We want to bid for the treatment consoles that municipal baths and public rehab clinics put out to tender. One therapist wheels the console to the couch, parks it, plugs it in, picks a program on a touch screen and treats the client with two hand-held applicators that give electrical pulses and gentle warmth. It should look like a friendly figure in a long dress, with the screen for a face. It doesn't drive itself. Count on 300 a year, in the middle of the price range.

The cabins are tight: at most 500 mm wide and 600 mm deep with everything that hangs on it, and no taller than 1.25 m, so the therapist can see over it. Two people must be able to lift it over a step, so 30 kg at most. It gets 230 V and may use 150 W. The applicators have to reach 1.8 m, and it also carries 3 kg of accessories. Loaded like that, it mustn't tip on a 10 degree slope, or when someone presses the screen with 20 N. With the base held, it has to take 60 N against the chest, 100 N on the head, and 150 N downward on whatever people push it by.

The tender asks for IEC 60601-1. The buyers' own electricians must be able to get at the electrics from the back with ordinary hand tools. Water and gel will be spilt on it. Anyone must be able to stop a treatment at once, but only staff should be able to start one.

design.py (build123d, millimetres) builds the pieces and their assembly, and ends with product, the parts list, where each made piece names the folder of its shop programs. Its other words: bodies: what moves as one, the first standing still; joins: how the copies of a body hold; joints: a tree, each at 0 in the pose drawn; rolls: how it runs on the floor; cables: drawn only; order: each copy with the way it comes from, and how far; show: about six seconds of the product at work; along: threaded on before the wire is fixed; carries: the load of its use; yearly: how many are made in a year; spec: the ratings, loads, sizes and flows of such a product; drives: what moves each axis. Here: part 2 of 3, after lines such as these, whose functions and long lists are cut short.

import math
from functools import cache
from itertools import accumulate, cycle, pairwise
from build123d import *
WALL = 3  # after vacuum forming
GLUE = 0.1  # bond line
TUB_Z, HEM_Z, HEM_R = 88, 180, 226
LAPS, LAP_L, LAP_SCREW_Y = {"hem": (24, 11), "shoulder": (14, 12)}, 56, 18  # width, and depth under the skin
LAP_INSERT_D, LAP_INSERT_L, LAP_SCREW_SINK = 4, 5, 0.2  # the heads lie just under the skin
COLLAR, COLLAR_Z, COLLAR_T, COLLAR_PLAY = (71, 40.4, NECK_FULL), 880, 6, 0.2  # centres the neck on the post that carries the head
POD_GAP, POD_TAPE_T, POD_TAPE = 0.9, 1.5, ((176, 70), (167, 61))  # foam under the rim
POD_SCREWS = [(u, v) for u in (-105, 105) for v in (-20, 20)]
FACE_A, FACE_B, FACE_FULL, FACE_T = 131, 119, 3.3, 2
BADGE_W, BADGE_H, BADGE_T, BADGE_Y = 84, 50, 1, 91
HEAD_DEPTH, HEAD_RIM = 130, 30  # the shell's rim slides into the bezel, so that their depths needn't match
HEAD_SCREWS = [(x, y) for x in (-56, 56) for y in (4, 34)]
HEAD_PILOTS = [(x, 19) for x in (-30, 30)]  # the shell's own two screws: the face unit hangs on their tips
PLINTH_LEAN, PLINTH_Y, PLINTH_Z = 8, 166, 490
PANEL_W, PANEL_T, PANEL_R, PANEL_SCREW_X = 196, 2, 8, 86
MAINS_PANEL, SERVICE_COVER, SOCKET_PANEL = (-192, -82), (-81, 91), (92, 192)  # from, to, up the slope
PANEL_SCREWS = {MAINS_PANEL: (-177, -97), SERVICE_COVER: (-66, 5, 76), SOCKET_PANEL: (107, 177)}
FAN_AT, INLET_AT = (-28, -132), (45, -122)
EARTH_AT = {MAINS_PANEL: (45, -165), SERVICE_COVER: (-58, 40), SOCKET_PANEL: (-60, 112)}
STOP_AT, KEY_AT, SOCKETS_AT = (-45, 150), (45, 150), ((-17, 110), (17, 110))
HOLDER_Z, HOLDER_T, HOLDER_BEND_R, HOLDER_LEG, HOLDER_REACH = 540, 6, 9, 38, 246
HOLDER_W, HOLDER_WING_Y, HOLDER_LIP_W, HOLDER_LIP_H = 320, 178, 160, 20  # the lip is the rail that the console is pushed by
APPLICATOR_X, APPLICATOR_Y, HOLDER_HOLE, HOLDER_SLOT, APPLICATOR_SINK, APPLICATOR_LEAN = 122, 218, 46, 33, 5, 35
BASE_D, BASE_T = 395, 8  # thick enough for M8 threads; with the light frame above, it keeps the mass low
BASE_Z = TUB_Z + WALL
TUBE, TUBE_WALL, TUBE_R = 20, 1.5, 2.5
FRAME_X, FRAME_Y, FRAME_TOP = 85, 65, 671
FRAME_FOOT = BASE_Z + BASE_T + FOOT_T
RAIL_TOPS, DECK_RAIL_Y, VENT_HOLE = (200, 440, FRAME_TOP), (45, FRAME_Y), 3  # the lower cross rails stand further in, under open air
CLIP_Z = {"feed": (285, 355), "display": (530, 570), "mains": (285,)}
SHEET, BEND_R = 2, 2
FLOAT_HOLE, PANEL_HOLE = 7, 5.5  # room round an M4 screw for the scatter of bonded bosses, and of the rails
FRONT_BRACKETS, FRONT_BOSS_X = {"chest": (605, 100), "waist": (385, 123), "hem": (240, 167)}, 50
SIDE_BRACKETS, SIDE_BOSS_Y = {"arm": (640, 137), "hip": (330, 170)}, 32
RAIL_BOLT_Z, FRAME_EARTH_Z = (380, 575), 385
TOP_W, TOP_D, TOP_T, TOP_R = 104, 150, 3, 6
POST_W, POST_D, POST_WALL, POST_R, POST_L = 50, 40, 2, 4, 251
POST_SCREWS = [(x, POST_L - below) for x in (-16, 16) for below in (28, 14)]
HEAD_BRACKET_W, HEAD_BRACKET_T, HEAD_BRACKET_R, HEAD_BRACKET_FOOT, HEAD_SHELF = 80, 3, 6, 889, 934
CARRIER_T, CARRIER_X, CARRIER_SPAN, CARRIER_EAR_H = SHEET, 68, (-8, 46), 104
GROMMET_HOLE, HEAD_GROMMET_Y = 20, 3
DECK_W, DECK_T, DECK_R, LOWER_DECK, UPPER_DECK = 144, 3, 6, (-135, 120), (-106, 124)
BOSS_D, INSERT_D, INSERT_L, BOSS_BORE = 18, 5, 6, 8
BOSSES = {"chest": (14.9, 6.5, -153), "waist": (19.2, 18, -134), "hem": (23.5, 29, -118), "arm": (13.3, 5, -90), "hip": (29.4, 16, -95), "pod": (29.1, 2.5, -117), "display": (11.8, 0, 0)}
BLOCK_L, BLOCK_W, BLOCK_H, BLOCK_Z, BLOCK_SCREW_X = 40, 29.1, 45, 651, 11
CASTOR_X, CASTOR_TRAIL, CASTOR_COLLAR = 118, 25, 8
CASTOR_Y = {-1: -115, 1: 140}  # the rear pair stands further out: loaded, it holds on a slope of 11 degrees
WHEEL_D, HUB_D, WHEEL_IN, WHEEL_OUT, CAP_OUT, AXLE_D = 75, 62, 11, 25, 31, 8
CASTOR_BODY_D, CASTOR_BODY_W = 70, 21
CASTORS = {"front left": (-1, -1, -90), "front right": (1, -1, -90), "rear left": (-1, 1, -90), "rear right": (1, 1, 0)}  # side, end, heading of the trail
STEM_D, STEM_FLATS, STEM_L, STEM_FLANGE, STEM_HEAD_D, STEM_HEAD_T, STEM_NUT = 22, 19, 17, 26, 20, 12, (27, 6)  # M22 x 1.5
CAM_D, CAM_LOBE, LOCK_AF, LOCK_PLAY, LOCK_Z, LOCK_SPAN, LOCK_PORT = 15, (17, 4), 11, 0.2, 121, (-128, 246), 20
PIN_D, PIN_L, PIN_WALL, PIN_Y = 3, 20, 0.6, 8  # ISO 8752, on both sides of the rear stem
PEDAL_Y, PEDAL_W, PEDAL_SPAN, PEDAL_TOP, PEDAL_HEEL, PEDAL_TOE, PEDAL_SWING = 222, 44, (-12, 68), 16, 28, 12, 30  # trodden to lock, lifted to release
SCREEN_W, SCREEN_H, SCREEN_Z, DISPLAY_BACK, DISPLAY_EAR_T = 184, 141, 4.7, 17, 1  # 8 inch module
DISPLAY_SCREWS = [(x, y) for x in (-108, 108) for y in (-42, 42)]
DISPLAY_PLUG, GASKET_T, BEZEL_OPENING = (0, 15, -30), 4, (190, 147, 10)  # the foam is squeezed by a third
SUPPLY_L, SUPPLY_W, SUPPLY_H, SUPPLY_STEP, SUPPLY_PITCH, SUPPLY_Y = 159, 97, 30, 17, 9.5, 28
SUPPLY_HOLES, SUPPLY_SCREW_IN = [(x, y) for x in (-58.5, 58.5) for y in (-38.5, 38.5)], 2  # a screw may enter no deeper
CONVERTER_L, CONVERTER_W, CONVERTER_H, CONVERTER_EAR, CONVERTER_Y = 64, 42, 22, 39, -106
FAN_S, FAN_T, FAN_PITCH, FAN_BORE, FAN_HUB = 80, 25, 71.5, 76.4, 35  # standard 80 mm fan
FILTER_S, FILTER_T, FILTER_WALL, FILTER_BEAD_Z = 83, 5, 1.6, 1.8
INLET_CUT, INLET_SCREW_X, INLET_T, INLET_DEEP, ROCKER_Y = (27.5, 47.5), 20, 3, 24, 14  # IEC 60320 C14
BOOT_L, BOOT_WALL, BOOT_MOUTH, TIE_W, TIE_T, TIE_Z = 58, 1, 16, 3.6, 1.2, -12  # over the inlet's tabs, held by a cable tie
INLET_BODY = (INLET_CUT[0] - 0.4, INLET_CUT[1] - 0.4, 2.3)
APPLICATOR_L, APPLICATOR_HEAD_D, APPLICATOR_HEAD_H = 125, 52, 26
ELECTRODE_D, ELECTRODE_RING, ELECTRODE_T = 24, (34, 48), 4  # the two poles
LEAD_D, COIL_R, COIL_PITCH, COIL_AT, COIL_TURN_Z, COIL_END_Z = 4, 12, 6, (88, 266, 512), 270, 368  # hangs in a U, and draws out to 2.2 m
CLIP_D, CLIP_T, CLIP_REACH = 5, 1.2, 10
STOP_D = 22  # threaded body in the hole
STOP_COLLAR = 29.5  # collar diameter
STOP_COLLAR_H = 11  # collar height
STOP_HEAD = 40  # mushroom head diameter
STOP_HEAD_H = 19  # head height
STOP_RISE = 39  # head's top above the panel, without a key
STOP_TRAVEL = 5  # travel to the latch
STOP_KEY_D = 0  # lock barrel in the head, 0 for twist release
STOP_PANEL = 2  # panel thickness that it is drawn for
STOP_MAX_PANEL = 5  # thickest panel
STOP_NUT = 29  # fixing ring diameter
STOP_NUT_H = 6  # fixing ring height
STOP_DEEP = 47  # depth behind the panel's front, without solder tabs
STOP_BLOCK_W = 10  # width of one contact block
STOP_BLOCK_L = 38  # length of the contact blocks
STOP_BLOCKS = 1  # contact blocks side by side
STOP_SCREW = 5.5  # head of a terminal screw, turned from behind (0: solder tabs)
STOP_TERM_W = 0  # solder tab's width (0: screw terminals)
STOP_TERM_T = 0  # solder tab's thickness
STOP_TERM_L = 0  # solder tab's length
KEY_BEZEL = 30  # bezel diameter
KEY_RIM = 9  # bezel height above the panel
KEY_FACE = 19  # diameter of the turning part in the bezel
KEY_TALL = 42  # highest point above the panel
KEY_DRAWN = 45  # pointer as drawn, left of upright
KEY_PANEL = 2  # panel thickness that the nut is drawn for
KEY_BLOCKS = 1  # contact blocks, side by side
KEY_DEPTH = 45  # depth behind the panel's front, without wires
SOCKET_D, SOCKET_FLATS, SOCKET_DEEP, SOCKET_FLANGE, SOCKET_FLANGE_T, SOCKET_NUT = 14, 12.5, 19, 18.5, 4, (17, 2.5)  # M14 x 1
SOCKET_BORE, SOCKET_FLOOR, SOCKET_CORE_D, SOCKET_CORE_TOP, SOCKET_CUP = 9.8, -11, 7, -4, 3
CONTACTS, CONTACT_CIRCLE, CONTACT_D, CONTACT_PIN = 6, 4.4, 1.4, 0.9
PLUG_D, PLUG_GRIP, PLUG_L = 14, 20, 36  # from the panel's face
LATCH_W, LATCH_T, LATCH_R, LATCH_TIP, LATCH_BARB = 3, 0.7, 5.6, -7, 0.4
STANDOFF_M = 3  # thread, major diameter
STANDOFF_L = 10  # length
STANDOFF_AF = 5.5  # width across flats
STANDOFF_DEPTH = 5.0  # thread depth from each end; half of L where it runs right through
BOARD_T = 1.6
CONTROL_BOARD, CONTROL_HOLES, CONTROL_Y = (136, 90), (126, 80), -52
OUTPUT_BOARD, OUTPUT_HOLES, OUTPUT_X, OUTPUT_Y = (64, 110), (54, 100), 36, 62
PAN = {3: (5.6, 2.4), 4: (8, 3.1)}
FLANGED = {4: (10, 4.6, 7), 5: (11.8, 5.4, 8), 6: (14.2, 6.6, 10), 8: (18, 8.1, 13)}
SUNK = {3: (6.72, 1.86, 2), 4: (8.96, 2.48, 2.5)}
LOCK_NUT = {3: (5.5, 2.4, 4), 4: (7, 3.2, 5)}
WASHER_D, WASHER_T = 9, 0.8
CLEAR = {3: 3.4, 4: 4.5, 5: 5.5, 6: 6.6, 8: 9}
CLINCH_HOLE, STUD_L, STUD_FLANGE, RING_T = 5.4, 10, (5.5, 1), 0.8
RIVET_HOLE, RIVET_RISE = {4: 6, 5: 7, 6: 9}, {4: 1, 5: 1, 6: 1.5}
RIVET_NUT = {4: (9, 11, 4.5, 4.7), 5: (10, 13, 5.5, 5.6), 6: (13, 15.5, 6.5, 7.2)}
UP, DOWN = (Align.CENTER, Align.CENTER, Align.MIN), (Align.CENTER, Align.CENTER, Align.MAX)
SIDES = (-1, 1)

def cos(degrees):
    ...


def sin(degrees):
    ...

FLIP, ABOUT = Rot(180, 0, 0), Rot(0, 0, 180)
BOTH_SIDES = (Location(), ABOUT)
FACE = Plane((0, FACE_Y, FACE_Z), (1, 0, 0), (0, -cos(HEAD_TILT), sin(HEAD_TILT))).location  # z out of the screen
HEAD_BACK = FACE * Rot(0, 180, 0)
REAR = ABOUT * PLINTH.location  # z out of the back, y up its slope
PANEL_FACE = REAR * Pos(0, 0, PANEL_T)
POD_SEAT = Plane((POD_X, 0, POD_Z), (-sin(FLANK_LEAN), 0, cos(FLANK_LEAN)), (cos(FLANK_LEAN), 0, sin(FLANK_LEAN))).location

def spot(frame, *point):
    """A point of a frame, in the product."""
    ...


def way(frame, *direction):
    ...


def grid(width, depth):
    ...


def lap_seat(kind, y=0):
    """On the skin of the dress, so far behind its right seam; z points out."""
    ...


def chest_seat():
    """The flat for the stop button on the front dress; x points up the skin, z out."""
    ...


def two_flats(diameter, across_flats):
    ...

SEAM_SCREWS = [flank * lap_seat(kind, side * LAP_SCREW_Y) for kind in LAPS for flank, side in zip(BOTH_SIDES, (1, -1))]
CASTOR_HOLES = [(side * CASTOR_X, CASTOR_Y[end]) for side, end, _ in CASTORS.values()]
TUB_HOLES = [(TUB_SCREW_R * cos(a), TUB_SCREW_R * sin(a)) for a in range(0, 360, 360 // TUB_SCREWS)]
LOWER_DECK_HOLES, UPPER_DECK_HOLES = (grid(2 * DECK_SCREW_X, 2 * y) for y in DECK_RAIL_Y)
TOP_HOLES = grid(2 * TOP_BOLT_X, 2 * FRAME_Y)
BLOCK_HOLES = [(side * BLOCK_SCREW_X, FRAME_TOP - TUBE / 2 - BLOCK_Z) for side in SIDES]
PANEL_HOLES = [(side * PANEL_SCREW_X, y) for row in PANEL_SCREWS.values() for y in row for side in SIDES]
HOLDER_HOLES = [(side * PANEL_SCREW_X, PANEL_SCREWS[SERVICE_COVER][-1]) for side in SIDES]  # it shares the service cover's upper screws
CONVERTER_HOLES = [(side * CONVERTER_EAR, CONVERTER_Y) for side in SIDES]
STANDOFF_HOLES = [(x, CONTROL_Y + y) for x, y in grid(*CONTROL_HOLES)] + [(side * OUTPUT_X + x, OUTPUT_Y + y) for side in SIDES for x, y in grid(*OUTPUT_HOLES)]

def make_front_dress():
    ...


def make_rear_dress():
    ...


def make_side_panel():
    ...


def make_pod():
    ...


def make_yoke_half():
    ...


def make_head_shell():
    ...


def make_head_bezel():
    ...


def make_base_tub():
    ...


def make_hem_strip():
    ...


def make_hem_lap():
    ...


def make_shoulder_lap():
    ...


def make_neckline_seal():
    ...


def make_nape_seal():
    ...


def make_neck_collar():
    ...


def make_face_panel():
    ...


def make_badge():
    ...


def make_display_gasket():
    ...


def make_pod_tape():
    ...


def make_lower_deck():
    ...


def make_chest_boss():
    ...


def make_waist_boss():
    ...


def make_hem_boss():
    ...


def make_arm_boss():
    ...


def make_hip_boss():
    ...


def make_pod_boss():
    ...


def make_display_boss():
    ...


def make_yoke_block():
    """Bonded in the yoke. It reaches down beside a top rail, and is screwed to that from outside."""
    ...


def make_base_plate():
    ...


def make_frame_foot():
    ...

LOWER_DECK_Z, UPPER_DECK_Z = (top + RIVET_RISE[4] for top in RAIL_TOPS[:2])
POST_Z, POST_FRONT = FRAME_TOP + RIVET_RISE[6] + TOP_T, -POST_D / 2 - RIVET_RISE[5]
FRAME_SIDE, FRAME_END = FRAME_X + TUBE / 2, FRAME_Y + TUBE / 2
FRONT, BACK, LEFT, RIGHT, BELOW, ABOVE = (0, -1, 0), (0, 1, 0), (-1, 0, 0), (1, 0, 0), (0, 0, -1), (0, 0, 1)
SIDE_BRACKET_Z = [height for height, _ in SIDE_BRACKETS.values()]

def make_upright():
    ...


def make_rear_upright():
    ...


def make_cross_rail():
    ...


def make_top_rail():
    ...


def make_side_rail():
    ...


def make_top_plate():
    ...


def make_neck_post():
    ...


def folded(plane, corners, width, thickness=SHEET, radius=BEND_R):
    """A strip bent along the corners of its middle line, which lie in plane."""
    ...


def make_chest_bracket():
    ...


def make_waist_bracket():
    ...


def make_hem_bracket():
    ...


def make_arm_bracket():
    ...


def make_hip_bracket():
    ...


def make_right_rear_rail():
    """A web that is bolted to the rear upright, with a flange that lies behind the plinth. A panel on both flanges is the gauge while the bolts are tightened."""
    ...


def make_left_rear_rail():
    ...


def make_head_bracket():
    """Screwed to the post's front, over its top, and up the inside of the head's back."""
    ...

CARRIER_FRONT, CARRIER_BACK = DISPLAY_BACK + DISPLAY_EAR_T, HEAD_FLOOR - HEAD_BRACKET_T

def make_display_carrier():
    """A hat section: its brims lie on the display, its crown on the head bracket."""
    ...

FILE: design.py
def make_applicator_holder():
    on_cover = spot(PANEL_FACE, 0, 0, HOLDER_T / 2)
    shelf, lip = HOLDER_Z - HOLDER_T / 2, HOLDER_REACH + HOLDER_BEND_R + HOLDER_T / 2
    knee = on_cover.Y - (shelf - on_cover.Z) * sin(PLINTH_LEAN) / cos(PLINTH_LEAN)
    with BuildPart() as holder:
        add(folded(Plane.YZ, [(HOLDER_REACH, shelf), (knee, shelf), (knee - HOLDER_LEG * sin(PLINTH_LEAN), shelf + HOLDER_LEG * cos(PLINTH_LEAN))], PANEL_W, HOLDER_T, HOLDER_BEND_R))
        fillet(holder.edges().filter_by(Axis((0, 0, 0), way(REAR, 0, 0, 1))).group_by(Axis.Z)[-1], PANEL_R)
        add(folded(Plane.YZ, [(APPLICATOR_Y, shelf), (lip, shelf), (lip, HOLDER_Z + HOLDER_LIP_H)], HOLDER_LIP_W, HOLDER_T, HOLDER_BEND_R))
        fillet(holder.edges().filter_by(Axis.Y).group_by(Axis.Y)[-1].group_by(Axis.Z)[-1], PANEL_R)
        with BuildSketch(Plane.XY.offset(HOLDER_Z)) as wings:
            with Locations((0, HOLDER_WING_Y)):
                Rectangle(HOLDER_W, HOLDER_REACH - HOLDER_WING_Y, align=(Align.CENTER, Align.MIN))
            fillet(wings.vertices(), 12)
        extrude(amount=-HOLDER_T)
        fillet(holder.edges().filter_by(Axis.Z).filter_by_position(Axis.Y, HOLDER_WING_Y - 0.1, HOLDER_WING_Y + 0.1).sort_by(Axis.X)[1:3], 2.5)  # the wings' roots, clear of the bend
        with BuildSketch(Plane.XY.offset(HOLDER_Z)):
            with Locations(*[(side * APPLICATOR_X, APPLICATOR_Y) for side in SIDES]):
                Circle(HOLDER_HOLE / 2)
                Rectangle(HOLDER_SLOT, PANEL_W, align=(Align.CENTER, Align.MIN))  # the grip passes here
        extrude(amount=-HOLDER_T, mode=Mode.SUBTRACT)
        fillet(holder.edges().filter_by(Axis.Z).filter_by(lambda edge: abs(abs(abs(edge.center().X) - APPLICATOR_X) - HOLDER_SLOT / 2) < 0.01), 3)
        with Locations(*[PANEL_FACE * Pos(x, y) for x, y in HOLDER_HOLES]):
            Hole(PANEL_HOLE / 2, 2 * HOLDER_T)
    return holder.part


# ---------------------------------------------------------------- castors: z = 0 is the floor, the wheels trail toward +x
AXLE = (CASTOR_TRAIL, 0, WHEEL_D / 2)
CASTOR_TOP = BASE_Z - CASTOR_COLLAR


def hexagon(across_flats, height, bore=0):
    with BuildPart() as prism:
        with BuildSketch():
            RegularPolygon(across_flats / 2, 6, major_radius=False)
            if bore:
                Circle(bore / 2, mode=Mode.SUBTRACT)
        extrude(amount=height)
    return prism.part


def cam_blank(play=0):
    with BuildPart() as blank:
        Cylinder((CAM_D + play) / 2, STEM_HEAD_T, rotation=(90, 0, 0))
        Cylinder((CAM_LOBE[0] + play) / 2, CAM_LOBE[1] + play, rotation=(90, 0, 0))
    return blank.part


def make_castor_stem():
    with BuildPart() as stem:
        with Locations((0, 0, CASTOR_TOP)):
            Cylinder(STEM_FLANGE / 2, CASTOR_COLLAR, align=UP)
            Cylinder(5, 26, align=DOWN)
        with Locations((0, 0, CASTOR_TOP - 7)):
            Cylinder(8, 4)  # swivel ball race
        for z, section, length in ((BASE_Z, two_flats(STEM_D, STEM_FLATS), STEM_L), (BASE_Z, two_flats(STEM_HEAD_D, STEM_HEAD_T), LOCK_Z + STEM_HEAD_D / 2 - BASE_Z)):
            extrude(Pos(0, 0, z) * section, amount=length)
        with Locations((0, 0, LOCK_Z)):
            add(cam_blank(LOCK_PLAY), mode=Mode.SUBTRACT)
    return stem.part


def make_castor_cam():  # it pushes a pin down the stem onto the swivel and both wheels; the pin is left out and the lobe is round
    with BuildPart() as cam:
        add(cam_blank())
        with BuildSketch(Plane.XZ):
            RegularPolygon((LOCK_AF + LOCK_PLAY) / 2, 6, major_radius=False)
        extrude(amount=STEM_HEAD_T, both=True, mode=Mode.SUBTRACT)
        with Locations(*[Location((0, side * STEM_HEAD_T / 2, 0), (-side * 90, 0, 0)) for side in SIDES]):
            Cone(LOCK_AF / 2 - 0.5, CAM_D / 2 - 0.5, 2, align=DOWN, mode=Mode.SUBTRACT)  # lead-in
    return cam.part


def make_castor_body():
    with BuildPart() as housing:
        with Locations(Location(AXLE, (90, 0, 0))):
            Cylinder(CASTOR_BODY_D / 2, CASTOR_BODY_W)
            fillet(housing.edges().filter_by(GeomType.CIRCLE), 1)
            Cylinder(AXLE_D / 2, 2 * WHEEL_OUT)
        with Locations((0, 0, CASTOR_TOP - 0.2)):
            Cylinder(CASTOR_BODY_W / 2 - 0.1, 40, align=DOWN)
            Cylinder(12.5, 9, align=DOWN)
            Cylinder(5.1, 26, align=DOWN, mode=Mode.SUBTRACT)
        with Locations((0, 0, CASTOR_TOP - 7)):
            Cylinder(8.1, 4.2, mode=Mode.SUBTRACT)
    return housing.part


PIN_PLACES = [CASTOR_Y[1] + side * PIN_Y for side in SIDES]


def make_lock_shaft():
    with BuildPart() as shaft:
        with Locations((0, 0, LOCK_SPAN[0])):
            add(hexagon(LOCK_AF, LOCK_SPAN[1] - LOCK_SPAN[0]))
        with Locations(*[Location((0, 0, z), (90, 0, 0)) for z in PIN_PLACES]):
            Hole(PIN_D / 2)
    return shaft.part


def make_brake_pedal():  # a channel on the end of a lock shaft, outside the tub's rim
    (heel, toe), y, tread = PEDAL_SPAN, (PEDAL_W - SHEET) / 2, PEDAL_TOP - SHEET / 2
    with BuildPart() as pedal:
        add(folded(Plane.YZ, [(-y, -PEDAL_HEEL), (-y, tread), (y, tread), (y, -PEDAL_HEEL)], 4 * toe))
        with BuildSketch(Plane.XZ) as cheek:
            Polygon((heel, PEDAL_TOP + 1), (heel, PEDAL_TOP - PEDAL_HEEL), (-heel, PEDAL_TOP - PEDAL_HEEL), (toe, PEDAL_TOP - PEDAL_TOE), (toe, PEDAL_TOP + 1), align=None)
            fillet(cheek.vertices().sort_by(Axis.Y)[:3], 5)
            RegularPolygon((LOCK_AF + LOCK_PLAY) / 2, 6, major_radius=False, rotation=-PEDAL_SWING / 2, mode=Mode.SUBTRACT)
        extrude(amount=PEDAL_W, both=True, mode=Mode.INTERSECT)
    return pedal.part


def make_shaft_pin():
    with BuildPart() as pin:
        Cylinder(PIN_D / 2, PIN_L)
        chamfer(pin.edges().filter_by(GeomType.CIRCLE), PIN_WALL, PIN_WALL / 2)
        Cylinder(PIN_D / 2 - PIN_WALL, PIN_L, mode=Mode.SUBTRACT)
        with Locations((PIN_D / 2, 0)):
            Box(PIN_D, 0.4, PIN_L, mode=Mode.SUBTRACT)
    return pin.part


def make_castor_wheel():
    with BuildPart() as wheel:
        with BuildSketch(Plane.XZ):
            with BuildLine():
                Polyline((HUB_D / 2, WHEEL_OUT), (HUB_D / 2, WHEEL_IN), (AXLE_D / 2 + 0.1, WHEEL_IN), (AXLE_D / 2 + 0.1, WHEEL_OUT + 0.2), (0, WHEEL_OUT + 0.2), (0, CAP_OUT))
                crown = JernArc((0, CAP_OUT), (1, 0), 30, -12)
                Line(crown @ 1, (HUB_D / 2, WHEEL_OUT))
            make_face()
        revolve()
    return wheel.part


def make_castor_tread():
    with BuildPart() as tread:
        with Locations((0, 0, WHEEL_IN)):
            Cylinder(WHEEL_D / 2, WHEEL_OUT - WHEEL_IN, align=UP)
            fillet(tread.edges().filter_by(GeomType.CIRCLE), 2.5)
            Cylinder(HUB_D / 2, WHEEL_OUT - WHEEL_IN, align=UP, mode=Mode.SUBTRACT)
    return tread.part


# ---------------------------------------------------------------- electrics, all but the screen
def make_display_screen():
    with BuildPart() as glass:
        with Locations((0, 0, -SCREEN_Z)):
            Box(SCREEN_W, SCREEN_H, 3, align=DOWN)
    return glass.part


def make_display_module():
    with BuildPart() as module:
        with Locations((0, 0, -DISPLAY_BACK)):
            Box(SCREEN_W, SCREEN_H, DISPLAY_BACK - SCREEN_Z - 3, align=UP)
            Box(2 * DISPLAY_SCREWS[-1][0] + BOSS_D, CARRIER_EAR_H, DISPLAY_EAR_T, align=DOWN)
            Box(100, 80, 9, align=DOWN)  # its controller
        with Locations(DISPLAY_PLUG):
            Box(13, 6, 5, align=UP)
        with Locations(*[(x, y, -DISPLAY_BACK) for x, y in DISPLAY_SCREWS]):
            Hole(CLEAR[4] / 2)
    return module.part


SUPPLY_TERMINALS = {name: ((SUPPLY_L - SUPPLY_STEP) / 2, 16 - k * SUPPLY_PITCH, SUPPLY_H - 10.5) for k, name in enumerate(("L", "N", "PE", "V-1", "V-2", "V+1", "V+2"))}
CONVERTER_TERMINALS = {name: (x, CONVERTER_W / 2 - 5, CONVERTER_H + 3) for name, x in (("in-", -18), ("in+", -9), ("out-", 9), ("out+", 18))}


def make_power_supply():
    middle = SUPPLY_TERMINALS["V-1"]
    with BuildPart() as supply:
        Box(SUPPLY_L, SUPPLY_W, 1.5, align=UP)
        with Locations((-SUPPLY_STEP / 2, 0)):
            Box(SUPPLY_L - SUPPLY_STEP, SUPPLY_W, SUPPLY_H, align=UP)
        with Locations((middle[0] - 1, middle[1])):
            Box(SUPPLY_STEP - 2, len(SUPPLY_TERMINALS) * SUPPLY_PITCH, SUPPLY_H - 13, align=UP)
            with GridLocations(0, SUPPLY_PITCH, 1, len(SUPPLY_TERMINALS) + 1):
                Box(SUPPLY_STEP - 2, 1.5, SUPPLY_H - 5, align=UP)
        with Locations(*SUPPLY_TERMINALS.values()):
            Cylinder(3.3, 2.5, align=DOWN)
        with BuildSketch(Plane.XY.offset(SUPPLY_H)):
            with Locations((-SUPPLY_STEP / 2, 0)):
                with GridLocations(10, 42, 12, 2):
                    Rectangle(4, 34)  # vents
        extrude(amount=-1, mode=Mode.SUBTRACT)
        with Locations(*SUPPLY_HOLES):
            Cylinder(1.5, SUPPLY_SCREW_IN + 0.5, align=UP, mode=Mode.SUBTRACT)
    return supply.part


def make_terminal_cover():
    with BuildPart() as cover:
        with Locations((SUPPLY_L / 2, SUPPLY_TERMINALS["V-1"][1], SUPPLY_H - 0.5)):
            for length, height in ((SUPPLY_STEP, 1.2), (1.2, 7)):
                Box(length, len(SUPPLY_TERMINALS) * SUPPLY_PITCH + 1.5, height, align=(Align.MAX, Align.CENTER, Align.MAX))
    return cover.part


def make_converter():
    with BuildPart() as converter:
        Box(CONVERTER_L, CONVERTER_W, CONVERTER_H, align=UP)
        with BuildSketch():
            SlotCenterToCenter(2 * CONVERTER_EAR, 14)
            with GridLocations(2 * CONVERTER_EAR, 0, 2, 1):
                Circle(CLEAR[4] / 2, mode=Mode.SUBTRACT)
        extrude(amount=3)
        with Locations((0, -8, CONVERTER_H)):
            with GridLocations(6, 0, 10, 1):
                Box(3, CONVERTER_W - 14, 8, mode=Mode.SUBTRACT)  # fins
        with Locations(*CONVERTER_TERMINALS.values()):
            Cylinder(3, 3, align=DOWN)
    return converter.part


def make_fan_frame():
    with BuildPart() as frame:
        with BuildSketch():
            RectangleRounded(FAN_S, FAN_S, 4)
            Circle(FAN_BORE / 2, mode=Mode.SUBTRACT)
            with GridLocations(FAN_PITCH, FAN_PITCH, 2, 2):
                Circle(2.15, mode=Mode.SUBTRACT)
        extrude(amount=FAN_T)
        Cylinder(FAN_HUB / 2, 3, align=UP)
        Cylinder(FAN_HUB / 2 - 3, 15, align=UP)  # stator
        Box(FAN_BORE + 1, 4, 3, align=UP)
        Box(4, FAN_BORE + 1, 3, align=UP)
    return frame.part


def make_fan_rotor():
    with BuildPart() as rotor:
        with PolarLocations(FAN_BORE / 4 + 6, 7):
            with Locations(Location((0, 0, 14), (45, 0, 0))):
                Box(FAN_BORE / 2 - 16, 18, 1.2)
        with Locations((0, 0, 3.2)):
            Cylinder(FAN_HUB / 2, FAN_T - 5, align=UP)
            Cylinder(FAN_HUB / 2 - 2.9, 12, align=UP, mode=Mode.SUBTRACT)
    return rotor.part


def filter_beads(radius):
    """Two beads in the cover's rim, and their grooves in the frame."""
    with BuildPart() as beads:
        with Locations(*[Location((side * (FILTER_S / 2 + 0.4), 0, FILTER_BEAD_Z), (90, 0, 0)) for side in SIDES]):
            Cylinder(radius, 20 * radius)
    return beads.part


def make_filter_frame():
    with BuildPart() as frame:
        with BuildSketch():
            RectangleRounded(FILTER_S, FILTER_S, 4)
            Circle(FAN_BORE / 2 + 0.3, mode=Mode.SUBTRACT)
        extrude(amount=FILTER_T)
        add(filter_beads(0.95), mode=Mode.SUBTRACT)
        with Locations(*[(x, y, FILTER_T) for x, y in grid(FAN_PITCH, FAN_PITCH)]):
            CounterSinkHole(CLEAR[4] / 2, SUNK[4][0] / 2, counter_sink_angle=90)
    return frame.part


def make_filter_cover():
    inside = FILTER_S + 0.2
    with BuildPart() as cover:
        with BuildSketch(Plane.XY.offset(FILTER_BEAD_Z - 1)):
            RectangleRounded(inside + 2 * FILTER_WALL, inside + 2 * FILTER_WALL, 4 + FILTER_WALL)
        extrude(amount=FILTER_T + FILTER_WALL - FILTER_BEAD_Z + 1)
        with BuildSketch():
            RectangleRounded(inside, inside, 4)
        extrude(amount=FILTER_T, mode=Mode.SUBTRACT)
        add(filter_beads(0.9))
        with BuildSketch():
            for radius in range(36, 0, -7):
                Circle(radius)
                if radius > 5:
                    Circle(radius - 5, mode=Mode.SUBTRACT)
            for turn in (45, -45):
                Rectangle(FAN_S, 3, rotation=turn, mode=Mode.SUBTRACT)
        extrude(amount=2 * FILTER_T, mode=Mode.SUBTRACT)
    return cover.part


INLET_PINS = {"L": (-7, -15.5), "N": (7, -15.5), "PE": (0, -11.5)}
INLET_TABS = {**INLET_PINS, "L in": (-4, ROCKER_Y - 3.5), "N in": (4, ROCKER_Y - 3.5), "L out": (-4, ROCKER_Y + 3.5), "N out": (4, ROCKER_Y + 3.5)}


def make_mains_inlet():
    with BuildPart() as inlet:
        with BuildSketch():
            RectangleRounded(31, 51.5, 2)
            SlotCenterToCenter(2 * INLET_SCREW_X, 10)
        extrude(amount=INLET_T)
        with BuildSketch():
            RectangleRounded(*INLET_BODY)
        extrude(amount=-INLET_DEEP)
        with BuildSketch(Plane.XY.offset(INLET_T)):
            Polygon((-12.3, -21.8), (12.3, -21.8), (12.3, -10.2), (7.3, -5.2), (-7.3, -5.2), (-12.3, -10.2), align=None)
        extrude(amount=-16.5, mode=Mode.SUBTRACT)
        with Locations(*INLET_PINS.values()):
            Box(2, 4, 15, align=DOWN)
        with Locations(*[(x, y, -INLET_DEEP) for x, y in INLET_TABS.values()]):
            Box(0.8, 4.8, 8, align=DOWN)
        with Locations((0, ROCKER_Y, INLET_T)):
            Box(19.2, 13, 18, mode=Mode.SUBTRACT)  # the rocker's well
        with BuildSketch(Plane.XY.offset(INLET_T)):  # fuse drawer
            Rectangle(24, 8)
            Rectangle(23, 7, mode=Mode.SUBTRACT)
        extrude(amount=-1.5, mode=Mode.SUBTRACT)
        with Locations(*[(side * INLET_SCREW_X, 0, INLET_T) for side in SIDES]):
            CounterSinkHole(CLEAR[3] / 2, 3.4, counter_sink_angle=90)
    return inlet.part


def make_inlet_boot():
    with BuildPart() as boot:
        with BuildSketch():
            RectangleRounded(*INLET_BODY)
        extrude(amount=BOOT_WALL - BOOT_L)
        offset(amount=BOOT_WALL, openings=boot.faces().sort_by(Axis.Z)[-1], kind=Kind.INTERSECTION)
        Hole(BOOT_MOUTH / 2)
    return boot.part


def make_boot_tie():
    with BuildPart() as tie:
        with BuildSketch(Plane.XY.offset(TIE_Z)):
            RectangleRounded(*(size + 2 * (BOOT_WALL + TIE_T) for size in INLET_BODY[:2]), INLET_BODY[2] + BOOT_WALL + TIE_T)
            with Locations((0, INLET_BODY[1] / 2 + BOOT_WALL)):
                Rectangle(6, 5, align=(Align.CENTER, Align.MIN))  # its ratchet
            RectangleRounded(*(size + 2 * BOOT_WALL for size in INLET_BODY[:2]), INLET_BODY[2] + BOOT_WALL, mode=Mode.SUBTRACT)
        extrude(amount=-TIE_W)
    return tie.part


def make_mains_rocker():
    with BuildPart() as rocker:
        with BuildSketch(Plane.XZ):
            Polygon((-8.8, 3.2), (0, 1.8), (8.8, 3.2), (8.2, -3), (-8.2, -3), align=None)
        extrude(amount=6.3, both=True)
    return rocker.part


def make_stop_body():
    with BuildPart() as body:
        Cylinder(STOP_COLLAR / 2, STOP_COLLAR_H, align=(Align.CENTER, Align.CENTER, Align.MIN))
        fillet(body.edges().group_by(Axis.Z)[-1], 1.2)
        Cylinder(STOP_D / 2, STOP_MAX_PANEL + STOP_NUT_H + 2, rotation=(180, 0, 0), align=(Align.CENTER, Align.CENTER, Align.MIN))
        with Locations((0, 0, STOP_COLLAR_H)):
            Cylinder(0.41 * STOP_D + 0.15, 2 * STOP_TRAVEL + 2, mode=Mode.SUBTRACT)  # the head's stem slides here
    return body.part


def make_stop_head():
    with BuildPart() as head:
        with Locations((0, 0, STOP_RISE - STOP_HEAD_H / 2)):
            Cylinder(STOP_HEAD / 2, STOP_HEAD_H)
        fillet(head.edges().group_by(Axis.Z)[-1], 0.5 * STOP_HEAD_H)
        fillet(head.edges().group_by(Axis.Z)[0], 1.5)
        with Locations((0, 0, STOP_COLLAR_H - 0.8)):
            Cylinder(0.41 * STOP_D, STOP_RISE - STOP_COLLAR_H - 2, align=(Align.CENTER, Align.CENTER, Align.MIN))
        if STOP_KEY_D:
            with Locations((0, 0, STOP_RISE - 1)):
                Cylinder(STOP_KEY_D / 2, 5, align=(Align.CENTER, Align.CENTER, Align.MIN))
            with Locations((0, 0, STOP_RISE + 4)):
                Box(2, 0.55 * STOP_KEY_D, 6, mode=Mode.SUBTRACT)  # keyway
        else:
            with BuildSketch(Plane.XY.offset(STOP_RISE)):  # arrows that show the way to turn
                for a in (0, 120, 240):
                    SlotArc(CenterArc((0, 0), 0.19 * STOP_HEAD, a, 60), 0.035 * STOP_HEAD)
                    with Locations(Location((0.19 * STOP_HEAD * math.cos(math.radians(a)), 0.19 * STOP_HEAD * math.sin(math.radians(a)), 0), (0, 0, a + 30))):
                        RegularPolygon(0.07 * STOP_HEAD, 3)
            extrude(amount=-0.7, mode=Mode.SUBTRACT)
    return head.part


def make_stop_nut():
    with BuildPart() as nut:
        with Locations((0, 0, -STOP_PANEL - STOP_NUT_H / 2)):
            Cylinder(STOP_NUT / 2, STOP_NUT_H)
            with PolarLocations(STOP_NUT / 2, 12):
                Cylinder(0.05 * STOP_NUT, STOP_NUT_H, mode=Mode.SUBTRACT)
            Cylinder(STOP_D / 2, STOP_NUT_H, mode=Mode.SUBTRACT)
    return nut.part


def make_stop_contacts():
    top = -STOP_MAX_PANEL - STOP_NUT_H - 2
    with BuildPart() as contacts:
        with Locations((0, 0, top - 3)):
            Box(STOP_COLLAR, STOP_COLLAR, 6)  # coupling on the body's end
        fillet(contacts.edges().filter_by(Axis.Z), 2)
        with Locations((0, 0, (top - 6 - STOP_DEEP) / 2)):
            with GridLocations(STOP_BLOCK_W, 0, STOP_BLOCKS, 1):
                Box(STOP_BLOCK_W - 0.3, STOP_BLOCK_L, STOP_DEEP + top - 6)
        if STOP_SCREW:
            with GridLocations(STOP_BLOCK_W, STOP_BLOCK_L, STOP_BLOCKS, 2):
                with Locations((0, 0, 8 - STOP_DEEP)):
                    Box(4.5, 12, 4.5, mode=Mode.SUBTRACT)  # the wire goes in at the block's end
            with GridLocations(STOP_BLOCK_W, STOP_BLOCK_L - 10, STOP_BLOCKS, 2):
                with Locations((0, 0, -STOP_DEEP)):
                    Cylinder(STOP_SCREW / 2 + 0.5, 6, mode=Mode.SUBTRACT)
                with Locations((0, 0, 2.2 - STOP_DEEP)):
                    Cylinder(STOP_SCREW / 2, 2.4)  # terminal screw, sunk
                with Locations((0, 0, 1 - STOP_DEEP)):
                    Box(STOP_SCREW, 1, 1.6, mode=Mode.SUBTRACT)
        else:
            with Locations((0, 0, -STOP_DEEP - STOP_TERM_L / 2)):
                with GridLocations(STOP_BLOCK_W, STOP_BLOCK_L - 1.6 * STOP_TERM_W, STOP_BLOCKS, 2):
                    Box(STOP_TERM_W, STOP_TERM_T, STOP_TERM_L)
    return contacts.part


def make_key_head():
    with BuildPart() as head:
        with Locations((0, 0, KEY_RIM / 2)):
            Cylinder(KEY_BEZEL / 2, KEY_RIM)
        chamfer(head.edges().group_by(Axis.Z)[-1], 1.5)
        with Locations((0, 0, -8)):
            Cylinder(11, 16)  # M22 barrel through the panel
        with Locations((0, 11.5, -0.4 * KEY_PANEL)):
            Box(3, 2.4, 0.8 * KEY_PANEL)  # lug that sits in the hole's notch
        with Locations((0, 0, KEY_RIM / 2 + 1)):
            Cylinder(KEY_FACE / 2 + 0.15, KEY_RIM - 2, mode=Mode.SUBTRACT)  # pocket for the turning part
        with Locations((0, 0, -9)):
            Cylinder(8, 14, mode=Mode.SUBTRACT)
        with Locations((0, 0, -14)):
            Box(4.1, 24, 4, mode=Mode.SUBTRACT)  # slots for the carrier's keys
    return head.part


def make_key_nut():
    with BuildPart() as nut:
        with Locations((0, 0, -KEY_PANEL - 2.5)):
            Cylinder(14.3, 5)
            Cylinder(11, 5, mode=Mode.SUBTRACT)
            with PolarLocations(14.6, 12):
                Cylinder(1.2, 5, mode=Mode.SUBTRACT)  # grips for the ring spanner
    return nut.part


def make_key_lock():
    with BuildPart() as lock:
        with Locations((0, 0, KEY_RIM / 2 + 1.75)):
            Cylinder(KEY_FACE / 2, KEY_RIM - 0.5)
        chamfer(lock.edges().group_by(Axis.Z)[-1], 0.6)
        with Locations((0, 0, (KEY_RIM + KEY_TALL) / 2 - 6)):
            Box(2, 8, KEY_TALL - KEY_RIM - 12)  # the key's blade
        with BuildSketch(Plane.YZ):
            with Locations((0, KEY_TALL - 10)):
                RectangleRounded(24, 20, 7)
            with Locations((0, KEY_TALL - 5)):
                Circle(2.5, mode=Mode.SUBTRACT)  # for a key ring
        extrude(amount=1, both=True)
    return lock.part.rotate(Axis.Z, KEY_DRAWN)


def make_key_contacts():
    deep = KEY_DEPTH - 20
    with BuildPart() as block:
        with Locations((0, 0, -16)):
            Box(30, 34, 8)  # carrier, clamped on the barrel
        with Locations((0, 0, -14)):
            Cylinder(11.05, 4, mode=Mode.SUBTRACT)
            with GridLocations(0, 20, 1, 2):
                Box(4, 4, 4)  # keys
        with Locations((0, 0, -20 - deep / 2)):
            with GridLocations(20, 1, KEY_BLOCKS, 1):
                Box(9.8, 40, deep)
        with Locations((0, 0, -KEY_DEPTH)):
            with GridLocations(20, 30, KEY_BLOCKS, 2):
                Cylinder(3.3, 8, mode=Mode.SUBTRACT)
        with Locations((0, 0, -KEY_DEPTH + 3)):
            with GridLocations(20, 30, KEY_BLOCKS, 2):
                Cylinder(2.9, 2)  # terminal screws
                with Locations((0, 0, -1)):
                    Box(5, 0.8, 1.2, mode=Mode.SUBTRACT)
        with Locations((0, 0, -KEY_DEPTH + 8)):
            with GridLocations(20, 40, KEY_BLOCKS, 2):
                Box(5, 8, 4, mode=Mode.SUBTRACT)  # wire entries
    return block.part


def contacts(d, low, high):
    with BuildPart() as ring_of_rods:
        with BuildSketch(Plane.XY.offset(low)):
            with PolarLocations(CONTACT_CIRCLE / 2, CONTACTS):
                Circle(d / 2)
        extrude(amount=high - low)
    return ring_of_rods.part


def latches(play=0):
    """The plug's two latch arms, which also key it; with play, the room for them."""
    inner, outer, tip = LATCH_R - LATCH_T - 10 * play, LATCH_R + play, LATCH_TIP - play
    with BuildPart() as arms:
        with BuildSketch(Plane.YZ):
            Polygon((inner, SOCKET_FLANGE_T + 1), (inner, tip), (outer, tip), (outer + LATCH_BARB, LATCH_TIP + 1.2), (outer + LATCH_BARB, LATCH_TIP + 2 + play),
                    (outer, LATCH_TIP + 2.3 + play), (outer, SOCKET_FLANGE_T + 1), align=None)
        extrude(amount=LATCH_W / 2 + play, both=True)
        mirror(about=Plane.XZ)
    return arms.part


def make_socket_shell():
    with BuildPart() as shell:
        Cylinder(SOCKET_FLANGE / 2, SOCKET_FLANGE_T, align=UP)
        chamfer(shell.edges().sort_by(Axis.Z)[-1], 1)
        extrude(Rot(0, 0, 90) * two_flats(SOCKET_D, SOCKET_FLATS), amount=-SOCKET_DEEP)
        with Locations((0, 0, SOCKET_FLANGE_T)):
            CounterBoreHole(SOCKET_CORE_D / 2, SOCKET_BORE / 2, SOCKET_FLANGE_T - SOCKET_FLOOR)
        add(latches(0.1), mode=Mode.SUBTRACT)
    return shell.part


def make_socket_insert():
    with BuildPart() as insert:
        with Locations((0, 0, SOCKET_CORE_TOP)):
            Cylinder(SOCKET_CORE_D / 2, SOCKET_DEEP + SOCKET_CORE_TOP, align=DOWN)
        add(contacts(CONTACT_D, -SOCKET_DEEP, SOCKET_CORE_TOP - 1), mode=Mode.SUBTRACT)
        add(contacts(CONTACT_PIN + 0.2, -SOCKET_DEEP, SOCKET_CORE_TOP), mode=Mode.SUBTRACT)
    return insert.part


def make_socket_pins():
    with BuildPart() as sleeves:
        add(contacts(CONTACT_D, -SOCKET_DEEP - SOCKET_CUP, SOCKET_CORE_TOP - 1))
        add(contacts(CONTACT_PIN, SOCKET_FLOOR, SOCKET_CORE_TOP), mode=Mode.SUBTRACT)
    return sleeves.part


def make_plug_body():
    nose = SOCKET_BORE - 0.2
    with BuildPart() as plug_body:
        with BuildSketch(Plane.XZ):
            Polygon((SOCKET_CORE_D / 2 + 0.1, SOCKET_FLOOR), (nose / 2 - 0.4, SOCKET_FLOOR), (nose / 2, SOCKET_FLOOR + 0.6), (nose / 2, PLUG_GRIP), (PLUG_D / 2 - 0.5, PLUG_GRIP),
                    (PLUG_D / 2 - 0.5, PLUG_L - 8), (LEAD_D / 2 + 1.5, PLUG_L), (LEAD_D / 2, PLUG_L), (LEAD_D / 2, PLUG_GRIP), (SOCKET_CORE_D / 2 + 0.1, PLUG_GRIP - 4), align=None)
        revolve()
        add(latches(0.05), mode=Mode.SUBTRACT)
    return plug_body.part


def make_plug_ring():
    """The sleeve that a hand pulls on, with the latches."""
    with BuildPart() as sleeve:
        with Locations((0, 0, SOCKET_FLANGE_T + 0.2)):
            Cylinder(PLUG_D / 2, PLUG_GRIP - SOCKET_FLANGE_T - 0.2, align=UP)
        Hole(SOCKET_BORE / 2 - 0.1)
        add(latches())
    return sleeve.part


def make_plug_insert():
    with BuildPart() as insert:
        with Locations((0, 0, SOCKET_CORE_TOP + 0.2)):
            Cylinder(SOCKET_CORE_D / 2 + 0.1, 10, align=UP)
        add(contacts(CONTACT_PIN, SOCKET_FLOOR, PLUG_GRIP), mode=Mode.SUBTRACT)
    return insert.part


def make_plug_contacts():
    return contacts(CONTACT_PIN, SOCKET_FLOOR + 1.5, PLUG_GRIP / 2)


def make_standoff():
    up = (Align.CENTER, Align.CENTER, Align.MIN)
    with BuildPart() as standoff:
        Cylinder(0.59 * STANDOFF_AF, STANDOFF_L, align=up)
        chamfer(standoff.edges().filter_by(GeomType.CIRCLE), 0.08 * STANDOFF_AF)  # turned ends, which cut the hexagon's corners
        with BuildSketch():
            RegularPolygon(STANDOFF_AF / 2, 6, major_radius=False, rotation=30)
        extrude(amount=STANDOFF_L, mode=Mode.INTERSECT)
        with Locations((0, 0, 0), (0, 0, STANDOFF_L - STANDOFF_DEPTH)):
            Cylinder(STANDOFF_M / 2, STANDOFF_DEPTH, align=up, mode=Mode.SUBTRACT)  # threads, at their major diameter
    return standoff.part


def make_applicator_handle():
    with BuildPart() as handle:
        with BuildSketch(Plane.XZ):
            with BuildLine():
                Polyline((5, -APPLICATOR_L), (0, -APPLICATOR_L), (0, APPLICATOR_HEAD_H), (APPLICATOR_HEAD_D / 2, APPLICATOR_HEAD_H), (APPLICATOR_HEAD_D / 2, 10), (20, 0), (15, 0), (15, -10))
                Spline((15, -10), (13.5, -40), (14.5, -80), (11, -110), (5, -APPLICATOR_L))
            make_face()
        revolve()
    return handle.part


def electrode(outside, bore=0):
    with BuildPart() as pole:
        with BuildSketch(Plane.XY.offset(APPLICATOR_HEAD_H)):
            Circle(outside / 2)
            if bore:
                Circle(bore / 2, mode=Mode.SUBTRACT)
        extrude(amount=ELECTRODE_T)
        fillet(pole.edges().group_by(Axis.Z)[-1], 2)
    return pole.part


def make_ring_terminal():
    with BuildPart() as terminal:
        with BuildSketch():
            Circle(4.25)
            Rectangle(9, 3.4, align=(Align.MIN, Align.CENTER))
            Circle(2.15, mode=Mode.SUBTRACT)
        extrude(amount=RING_T)
        with Locations(Location((8, 0, 2), (0, 90, 0))):
            Cylinder(2.4, 10, align=UP)
    return terminal.part

def make_cable_clip():
    loop = (-CLIP_REACH, CLIP_D / 2 + CLIP_T)
    with BuildPart() as clip:
        with BuildSketch(Plane.XZ):
            with Locations((-CLIP_REACH, 0)):
                Rectangle(CLIP_REACH + 5, 2 * CLIP_T, align=Align.MIN)
            with Locations(loop):
                Circle(CLIP_D / 2 + CLIP_T - 0.05)
                Circle(CLIP_D / 2, mode=Mode.SUBTRACT)
        extrude(amount=5, both=True)
        Hole(2.2)
    return clip.part


def make_grommet():
    with BuildPart() as ring:
        with Locations((0, 0, 1), (0, 0, -TOP_T - 1)):
            Cylinder(GROMMET_HOLE / 2 + 2.5, 2)
        fillet(ring.edges().filter_by(GeomType.CIRCLE), 0.8)
        Cylinder(GROMMET_HOLE / 2, TOP_T, align=DOWN)
        Hole(7.5)
    return ring.part


# ---------------------------------------------------------------- fasteners
def pan_screw(size, length, washer=0):
    """With the diameter of a washer: ISO 10644, whose washer is captive under the head."""
    d, height = PAN[size]
    seat = WASHER_T if washer else 0
    with BuildPart() as screw:
        with Locations((0, 0, seat)):
            Cylinder(d / 2, height, align=UP)
            fillet(screw.edges().group_by(Axis.Z)[-1], height / 2)
            Cylinder(size / 2, length, align=DOWN)
        if washer:
            Cylinder(washer / 2, seat, align=UP)
        with Locations((0, 0, seat + height)):
            for turn in (0, 90):
                Box(d / 2, size / 5, height / 2, rotation=(0, 0, turn), align=DOWN, mode=Mode.SUBTRACT)
    return screw.part


def flanged(size, length=0):
    """A flange bolt, or without a length a flange nut. The teeth under the flange are left off."""
    d, height, flats = FLANGED[size]
    with BuildPart() as fastener:
        add(hexagon(flats, height))
        Cylinder(d / 2, 1, align=UP)
        with Locations((0, 0, 1)):
            Cone(d / 2, flats / 2 - 0.1, (d - flats) / 5, align=UP)
        if length:
            Cylinder(size / 2, length, align=DOWN)
        else:
            Hole(size / 2)
    return fastener.part


def sunk_screw(size, length):
    d, height, key = SUNK[size]
    with BuildPart() as screw:
        Cone(size / 2, d / 2, height, align=DOWN)
        Cylinder(size / 2, length, align=DOWN)
        with Locations((0, 0, -0.7 * height)):
            add(hexagon(key, height), mode=Mode.SUBTRACT)
    return screw.part


def heat_set_insert(size, diameter, length):
    with BuildPart() as insert:
        Cylinder(diameter / 2, length, align=DOWN)
        Hole(size / 2)
    return insert.part


def lock_nut(size):
    flats, body_height, height = LOCK_NUT[size]
    with BuildPart() as nut:
        add(hexagon(flats, body_height))
        Cylinder(flats / 2 - 0.2, height, align=UP)
        Hole(size / 2)
    return nut.part


def rivet_nut(size):
    """As it is sold: the collar that its neck folds to behind the wall is left off."""
    head, length, threaded, neck = RIVET_NUT[size]
    with BuildPart() as nut:
        Cylinder(head / 2, RIVET_RISE[size], align=UP)
        Cylinder(RIVET_HOLE[size] / 2, length - RIVET_RISE[size], align=DOWN)
        with Locations((0, 0, RIVET_RISE[size])):
            CounterBoreHole(size / 2, neck / 2, length - threaded)
    return nut.part


def make_earth_stud():
    with BuildPart() as stud:
        Cylinder(STUD_FLANGE[0] / 2, STUD_FLANGE[1], align=UP)
        Cylinder(2, STUD_L, align=UP)  # M4
        chamfer(stud.edges().sort_by(Axis.Z)[-1], 0.4)
    return stud.part


def make_washer():
    with BuildPart() as washer:
        Cylinder(WASHER_D / 2, WASHER_T, align=UP)
        Hole(2.15)
    return washer.part


def make_clinch_nut():
    with BuildPart() as nut:
        Cylinder(3.95, 2, align=UP)
        Cylinder(CLINCH_HOLE / 2, 0.9, align=DOWN)
        Hole(2)
    return nut.part


# ---------------------------------------------------------------- where the copies sit
def at(points, z=0, frame=Location(), turn=Location()):
    return [frame * Pos(x, y, z) * turn for x, y in points]


def each(uses):
    return [place for places in uses.values() for place in places]


def boss_places(frame, kind, height, web, boss_at):
    turn = BOSSES[kind][2]
    return [frame * Pos(side * boss_at, -web, height) * Rot(90, 0, 0) * Rot(0, 0, turn if side > 0 else 180 - turn) for side in SIDES]


def behind(places, thickness):
    """For the screws that go into these bosses through so much sheet."""
    return [place * FLIP * Pos(0, 0, thickness) for place in places]


FLANKS = {"right": Location(), "left": ABOUT}
CASTOR_AT = {name: Pos(side * CASTOR_X, CASTOR_Y[end]) * Rot(0, 0, heading) for name, (side, end, heading) in CASTORS.items()}
WHEEL_AT = {name: [place * Pos(*AXLE) * Rot(side * 90, 0, 0) for side in SIDES] for name, place in CASTOR_AT.items()}
LOCK_AT = {name: Pos(side * CASTOR_X, 0, LOCK_Z) for name, side in zip(("rear left", "rear right"), SIDES)}  # named by their pedals
PEDAL_AT = [place * Pos(0, PEDAL_Y) * turn * Rot(0, -PEDAL_SWING / 2, 0) for place, turn in zip(LOCK_AT.values(), BOTH_SIDES[::-1])]
PIN_AT = {name: [place * Pos(0, y) for y in PIN_PLACES] for name, place in LOCK_AT.items()}
LAP_AT = {kind: [flank * lap_seat(kind) for flank in BOTH_SIDES] for kind in LAPS}
BLOCK_AT = [end * Pos(0, -FRAME_END - RIVET_RISE[4], BLOCK_Z) * Rot(90, 0, 0) for end in BOTH_SIDES]
SUPPLY_AT, CONVERTER_AT = Pos(0, SUPPLY_Y, LOWER_DECK_Z + DECK_T) * Rot(0, 0, 90), Pos(0, CONVERTER_Y, LOWER_DECK_Z + DECK_T)
BOARD_Z = UPPER_DECK_Z + DECK_T + STANDOFF_L
CONTROL_AT, OUTPUT_AT = Pos(0, CONTROL_Y, BOARD_Z), [Pos(side * OUTPUT_X, OUTPUT_Y, BOARD_Z) for side in SIDES]
FAN_PLACE, INLET_PLACE, STOP_PLACE, KEY_PLACE = REAR * Pos(*FAN_AT, -FAN_T), PANEL_FACE * Pos(*INLET_AT), PANEL_FACE * Pos(*STOP_AT), PANEL_FACE * Pos(*KEY_AT)
ROCKER_PLACE = INLET_PLACE * Pos(0, ROCKER_Y, INLET_T - 1)
CHEST_STOP_PLACE = chest_seat()
STOP_PLACES = {"stop": STOP_PLACE, "chest stop": CHEST_STOP_PLACE}
SOCKET_PLACES = at(SOCKETS_AT[::-1], 0, PANEL_FACE)
APPLICATOR_PLACES = [Pos(side * APPLICATOR_X, APPLICATOR_Y, HOLDER_Z - APPLICATOR_SINK) for side in SIDES]

BOSS_AT = {kind: {"front": boss_places(Location(), kind, *sizes, FRONT_BOSS_X)} for kind, sizes in FRONT_BRACKETS.items()}
BOSS_AT |= {kind: {name: boss_places(flank * Rot(0, 0, 90), kind, *sizes, SIDE_BOSS_Y) for name, flank in FLANKS.items()} for kind, sizes in SIDE_BRACKETS.items()}
POD_BOSS_TURNS = [math.degrees(math.atan2(sin(BOSSES["pod"][2]) * math.copysign(1, v), cos(BOSSES["pod"][2]) * math.copysign(1, u))) for u, v in POD_SCREWS]
BOSS_AT["pod"] = {name + " pod": [flank * POD_SEAT * Pos(u, v) * Rot(0, 0, turn) for (u, v), turn in zip(POD_SCREWS, POD_BOSS_TURNS)] for name, flank in FLANKS.items()}
BOSS_AT["display"] = {"face": at(DISPLAY_SCREWS, -DISPLAY_BACK, FACE)}
BOSSES_ON = {shell: [place for uses in BOSS_AT.values() for place in uses.get(shell, [])] for shell in ("front", *FLANKS, "right pod", "left pod", "face")}
INSERTS = {shell: behind(places, 0) for shell, places in BOSSES_ON.items()}

# Each earth stud stands on the back of a rear upright or on the inner face of a panel, and carries a washer, its rings and a serrated nut
PANELS, PANEL_NAMES = {"mains": MAINS_PANEL, "cover": SERVICE_COVER, "socket": SOCKET_PANEL}, ("mains panel", "service cover", "socket panel")
STUDS = {**{name: [Plane((side * FRAME_X, FRAME_END, FRAME_EARTH_Z), BELOW, BACK).location] for name, side in zip(("left", "right"), SIDES)},
         **{name: [REAR * Pos(*EARTH_AT[span]) * FLIP] for name, span in PANELS.items()}}
RINGS, RING_Z = {"left": (0, 180), "right": (0, 180), "mains": (200, -20), "cover": (90,), "socket": (90,)}, STUD_FLANGE[1] + WASHER_T
RING_AT = {f"{stud} {k}": [STUDS[stud][0] * Pos(0, 0, RING_Z + k * RING_T) * Rot(0, 0, turn)] for stud, turns in RINGS.items() for k, turn in enumerate(turns)}
CLIP_SEATS = {"feed": [Plane((FRAME_SIDE, -FRAME_Y, z), FRONT, RIGHT).location for z in CLIP_Z["feed"]],
              "display": [Plane((-FRAME_X, -FRAME_END, z), LEFT, FRONT).location for z in CLIP_Z["display"]],
              "mains": [Plane((-FRAME_X, FRAME_END, z), LEFT, BACK).location for z in CLIP_Z["mains"]]}
CLIPS = {use: [seat * Pos(0, 0, RIVET_RISE[4]) for seat in seats] for use, seats in CLIP_SEATS.items()}
ENDS = {"front": Vector(FRONT), "rear": Vector(BACK)}
FLANK_SEATS = {f"{name} {end}": [Plane(way(flank, FRAME_X, 0, z) + out * FRAME_END, z_dir=out).location for z in SIDE_BRACKET_Z] for name, flank in FLANKS.items() for end, out in ENDS.items()}
YOKE_SEATS = {f"{end} yoke": at(BLOCK_HOLES, -RIVET_RISE[4], place) for end, place in zip(ENDS, BLOCK_AT)}
RAIL_SEATS = {f"{name} rail": [Plane((side * FRAME_SIDE, FRAME_Y, z), z_dir=(side, 0, 0)).location for z in RAIL_BOLT_Z] for name, side in zip(("left", "right"), SIDES)}
RIVET_NUTS = {4: {"lower deck": at(LOWER_DECK_HOLES, RAIL_TOPS[0]), "upper deck": at(UPPER_DECK_HOLES, RAIL_TOPS[1]), **CLIP_SEATS, **FLANK_SEATS, **YOKE_SEATS},
              5: {"post": [Pos(x, -POST_D / 2, POST_Z + z) * Rot(90, 0, 0) for x, z in POST_SCREWS], **RAIL_SEATS}, 6: {"top": at(TOP_HOLES, FRAME_TOP)}}


def over(seats, height):
    return {use: [seat * Pos(0, 0, height) for seat in places] for use, places in seats.items()}


# M4 screws by length, and what they hold
SCREWS = {8: {"tub": at(TUB_HOLES, TUB_Z, turn=FLIP), **{shell: behind(BOSSES_ON[shell], SHEET) for shell in ("front", *FLANKS)}},
          10: {**{shell: behind(BOSSES_ON[shell], WALL) for shell in ("right pod", "left pod")},
               "face": behind(BOSSES_ON["face"], DISPLAY_EAR_T + CARRIER_T),
               **{name: at([hole for hole in PANEL_HOLES if hole[1] in PANEL_SCREWS[span] and hole not in HOLDER_HOLES], 0, PANEL_FACE) for name, span in zip(PANEL_NAMES, PANELS.values())}},
          12: {"head": at(HEAD_SCREWS, HEAD_DEPTH, HEAD_BACK), "shell": at(HEAD_PILOTS, HEAD_DEPTH, HEAD_BACK), "converter": at(CONVERTER_HOLES, LOWER_DECK_Z + DECK_T + 3)},
          16: {"lower deck": at(LOWER_DECK_HOLES, LOWER_DECK_Z + DECK_T), "upper deck": at(UPPER_DECK_HOLES, UPPER_DECK_Z + DECK_T),
               **over(CLIPS, 2 * CLIP_T), **over(FLANK_SEATS, RIVET_RISE[4] + SHEET), "holder": at(HOLDER_HOLES, HOLDER_T, PANEL_FACE)},
          40: over(YOKE_SEATS, RIVET_RISE[4] + BLOCK_W)}
RAIL_BOLTS = over(RAIL_SEATS, RIVET_RISE[5] + SHEET)
SMALL_SCREWS = {"standoffs": at(STANDOFF_HOLES, UPPER_DECK_Z, turn=FLIP), "boards": at(STANDOFF_HOLES, BOARD_Z + BOARD_T)}
NUTS = {"converter": at(CONVERTER_HOLES, LOWER_DECK_Z, turn=FLIP),
        **{stud: [places[0] * Pos(0, 0, RING_Z + len(RINGS[stud]) * RING_T)] for stud, places in STUDS.items()}}
CLINCH_NUTS = {"rails": at(PANEL_HOLES, -WALL - SHEET, REAR, FLIP), "carrier": at(HEAD_SCREWS, CARRIER_BACK - CARRIER_T, HEAD_BACK, FLIP)}
CROSS_RAILS = {f"{deck} {end}": [Pos(out * y) * Pos(0, 0, top - TUBE / 2)] for deck, top, y in zip(("lower", "upper"), RAIL_TOPS, DECK_RAIL_Y) for end, out in ENDS.items()}
SIDE_RAILS = {side: [Pos(side * FRAME_X, 0, top - TUBE / 2) * Rot(0, 0, 90) for top in RAIL_TOPS] for side in SIDES}


def copies(shape, places):
    return [place * shape for place in places]


if __name__ == "__main__":
    assembly = Compound(children=[
        Location() * make_base_tub(),  # Base tub-1
        Location() * make_front_dress(),  # Front dress-1
        ABOUT * make_rear_dress(),  # Rear dress-1
        Rot(0, 0, 90) * make_hem_strip(),  # Hem strip-1
        *copies(make_hem_lap(), LAP_AT["hem"]),  # Hem lap
        *copies(make_shoulder_lap(), LAP_AT["shoulder"]),  # Shoulder lap
        *copies(make_side_panel(), [flank * POD_SEAT for flank in BOTH_SIDES]),  # Side panel
        *copies(make_pod(), [flank * POD_SEAT for flank in BOTH_SIDES]),  # Pod
        *copies(make_pod_tape(), [flank * POD_SEAT * Pos(0, 0, POD_GAP - POD_TAPE_T) for flank in BOTH_SIDES]),  # Pod tape
        *copies(make_yoke_half(), BOTH_SIDES),  # Yoke half
        Location() * make_neckline_seal(),  # Neckline seal-1
        ABOUT * make_nape_seal(),  # Nape seal-1
        Pos(0, 0, COLLAR_Z) * make_neck_collar(),  # Neck collar-1
        HEAD_BACK * make_head_shell(),  # Head shell-1
        FACE * Pos(0, 0, -GLUE) * make_head_bezel(),  # Head bezel-1
        FACE * make_face_panel(),  # Face panel-1
        FACE * Pos(0, BADGE_Y) * make_badge(),  # Badge-1
        FACE * Pos(0, 0, -FACE_T - GASKET_T) * make_display_gasket(),  # Display gasket-1
        FACE * make_display_screen(),  # Display screen-1
        FACE * make_display_module(),  # Display module-1
        FACE * make_display_carrier(),  # Display carrier-1
        Location() * make_head_bracket(),  # Head bracket-1
        *copies(make_chest_boss(), each(BOSS_AT["chest"])),  # Chest boss
        *copies(make_waist_boss(), each(BOSS_AT["waist"])),  # Waist boss
        *copies(make_hem_boss(), each(BOSS_AT["hem"])),  # Hem boss
        *copies(make_arm_boss(), each(BOSS_AT["arm"])),  # Arm boss
        *copies(make_hip_boss(), each(BOSS_AT["hip"])),  # Hip boss
        *copies(make_pod_boss(), each(BOSS_AT["pod"])),  # Pod boss
        *copies(make_display_boss(), each(BOSS_AT["display"])),  # Display boss
        *copies(make_yoke_block(), BLOCK_AT),  # Yoke block
        *copies(heat_set_insert(4, INSERT_D, INSERT_L), each(INSERTS)),  # Insert
        *copies(heat_set_insert(3, LAP_INSERT_D, LAP_INSERT_L), [place * Pos(0, 0, -WALL - GLUE) for place in SEAM_SCREWS]),  # Lap insert
        Pos(0, 0, BASE_Z) * make_base_plate(),  # Base plate-1
        *copies(hexagon(*STEM_NUT, STEM_D), at(CASTOR_HOLES, BASE_Z + BASE_T)),  # Castor nut
        *copies(make_frame_foot(), [flank * Pos(0, 0, BASE_Z + BASE_T) for flank in BOTH_SIDES]),  # Frame foot
        *copies(make_upright(), [Pos(side * FRAME_X, -FRAME_Y, FRAME_FOOT) for side in SIDES]),  # Upright
        *copies(make_rear_upright(), [Pos(side * FRAME_X, FRAME_Y, FRAME_FOOT) for side in SIDES]),  # Rear upright
        *copies(make_cross_rail(), each(CROSS_RAILS)),  # Cross rail
        *copies(make_top_rail(), [end * Pos(0, -FRAME_Y, FRAME_TOP - TUBE / 2) for end in BOTH_SIDES]),  # Top rail
        *copies(make_side_rail(), each(SIDE_RAILS)),  # Side rail
        Pos(0, 0, FRONT_BRACKETS["chest"][0]) * make_chest_bracket(),  # Chest bracket-1
        Pos(0, 0, FRONT_BRACKETS["waist"][0]) * make_waist_bracket(),  # Waist bracket-1
        Pos(0, 0, FRONT_BRACKETS["hem"][0]) * make_hem_bracket(),  # Hem bracket-1
        *copies(make_arm_bracket(), [flank * Pos(0, 0, SIDE_BRACKETS["arm"][0]) * Rot(0, 0, 90) for flank in BOTH_SIDES]),  # Arm bracket
        *copies(make_hip_bracket(), [flank * Pos(0, 0, SIDE_BRACKETS["hip"][0]) * Rot(0, 0, 90) for flank in BOTH_SIDES]),  # Hip bracket
        Location() * make_right_rear_rail(),  # Right rear rail-1
        Location() * make_left_rear_rail(),  # Left rear rail-1
        Pos(0, 0, POST_Z - TOP_T) * make_top_plate(),  # Top plate-1
        Pos(0, 0, POST_Z) * make_neck_post(),  # Neck post-1
        *copies(make_grommet(), [Pos(0, 0, POST_Z), Pos(0, HEAD_GROMMET_Y, HEAD_SHELF)]),  # Grommet
        Pos(0, 0, LOWER_DECK_Z) * make_lower_deck(),  # Lower deck-1
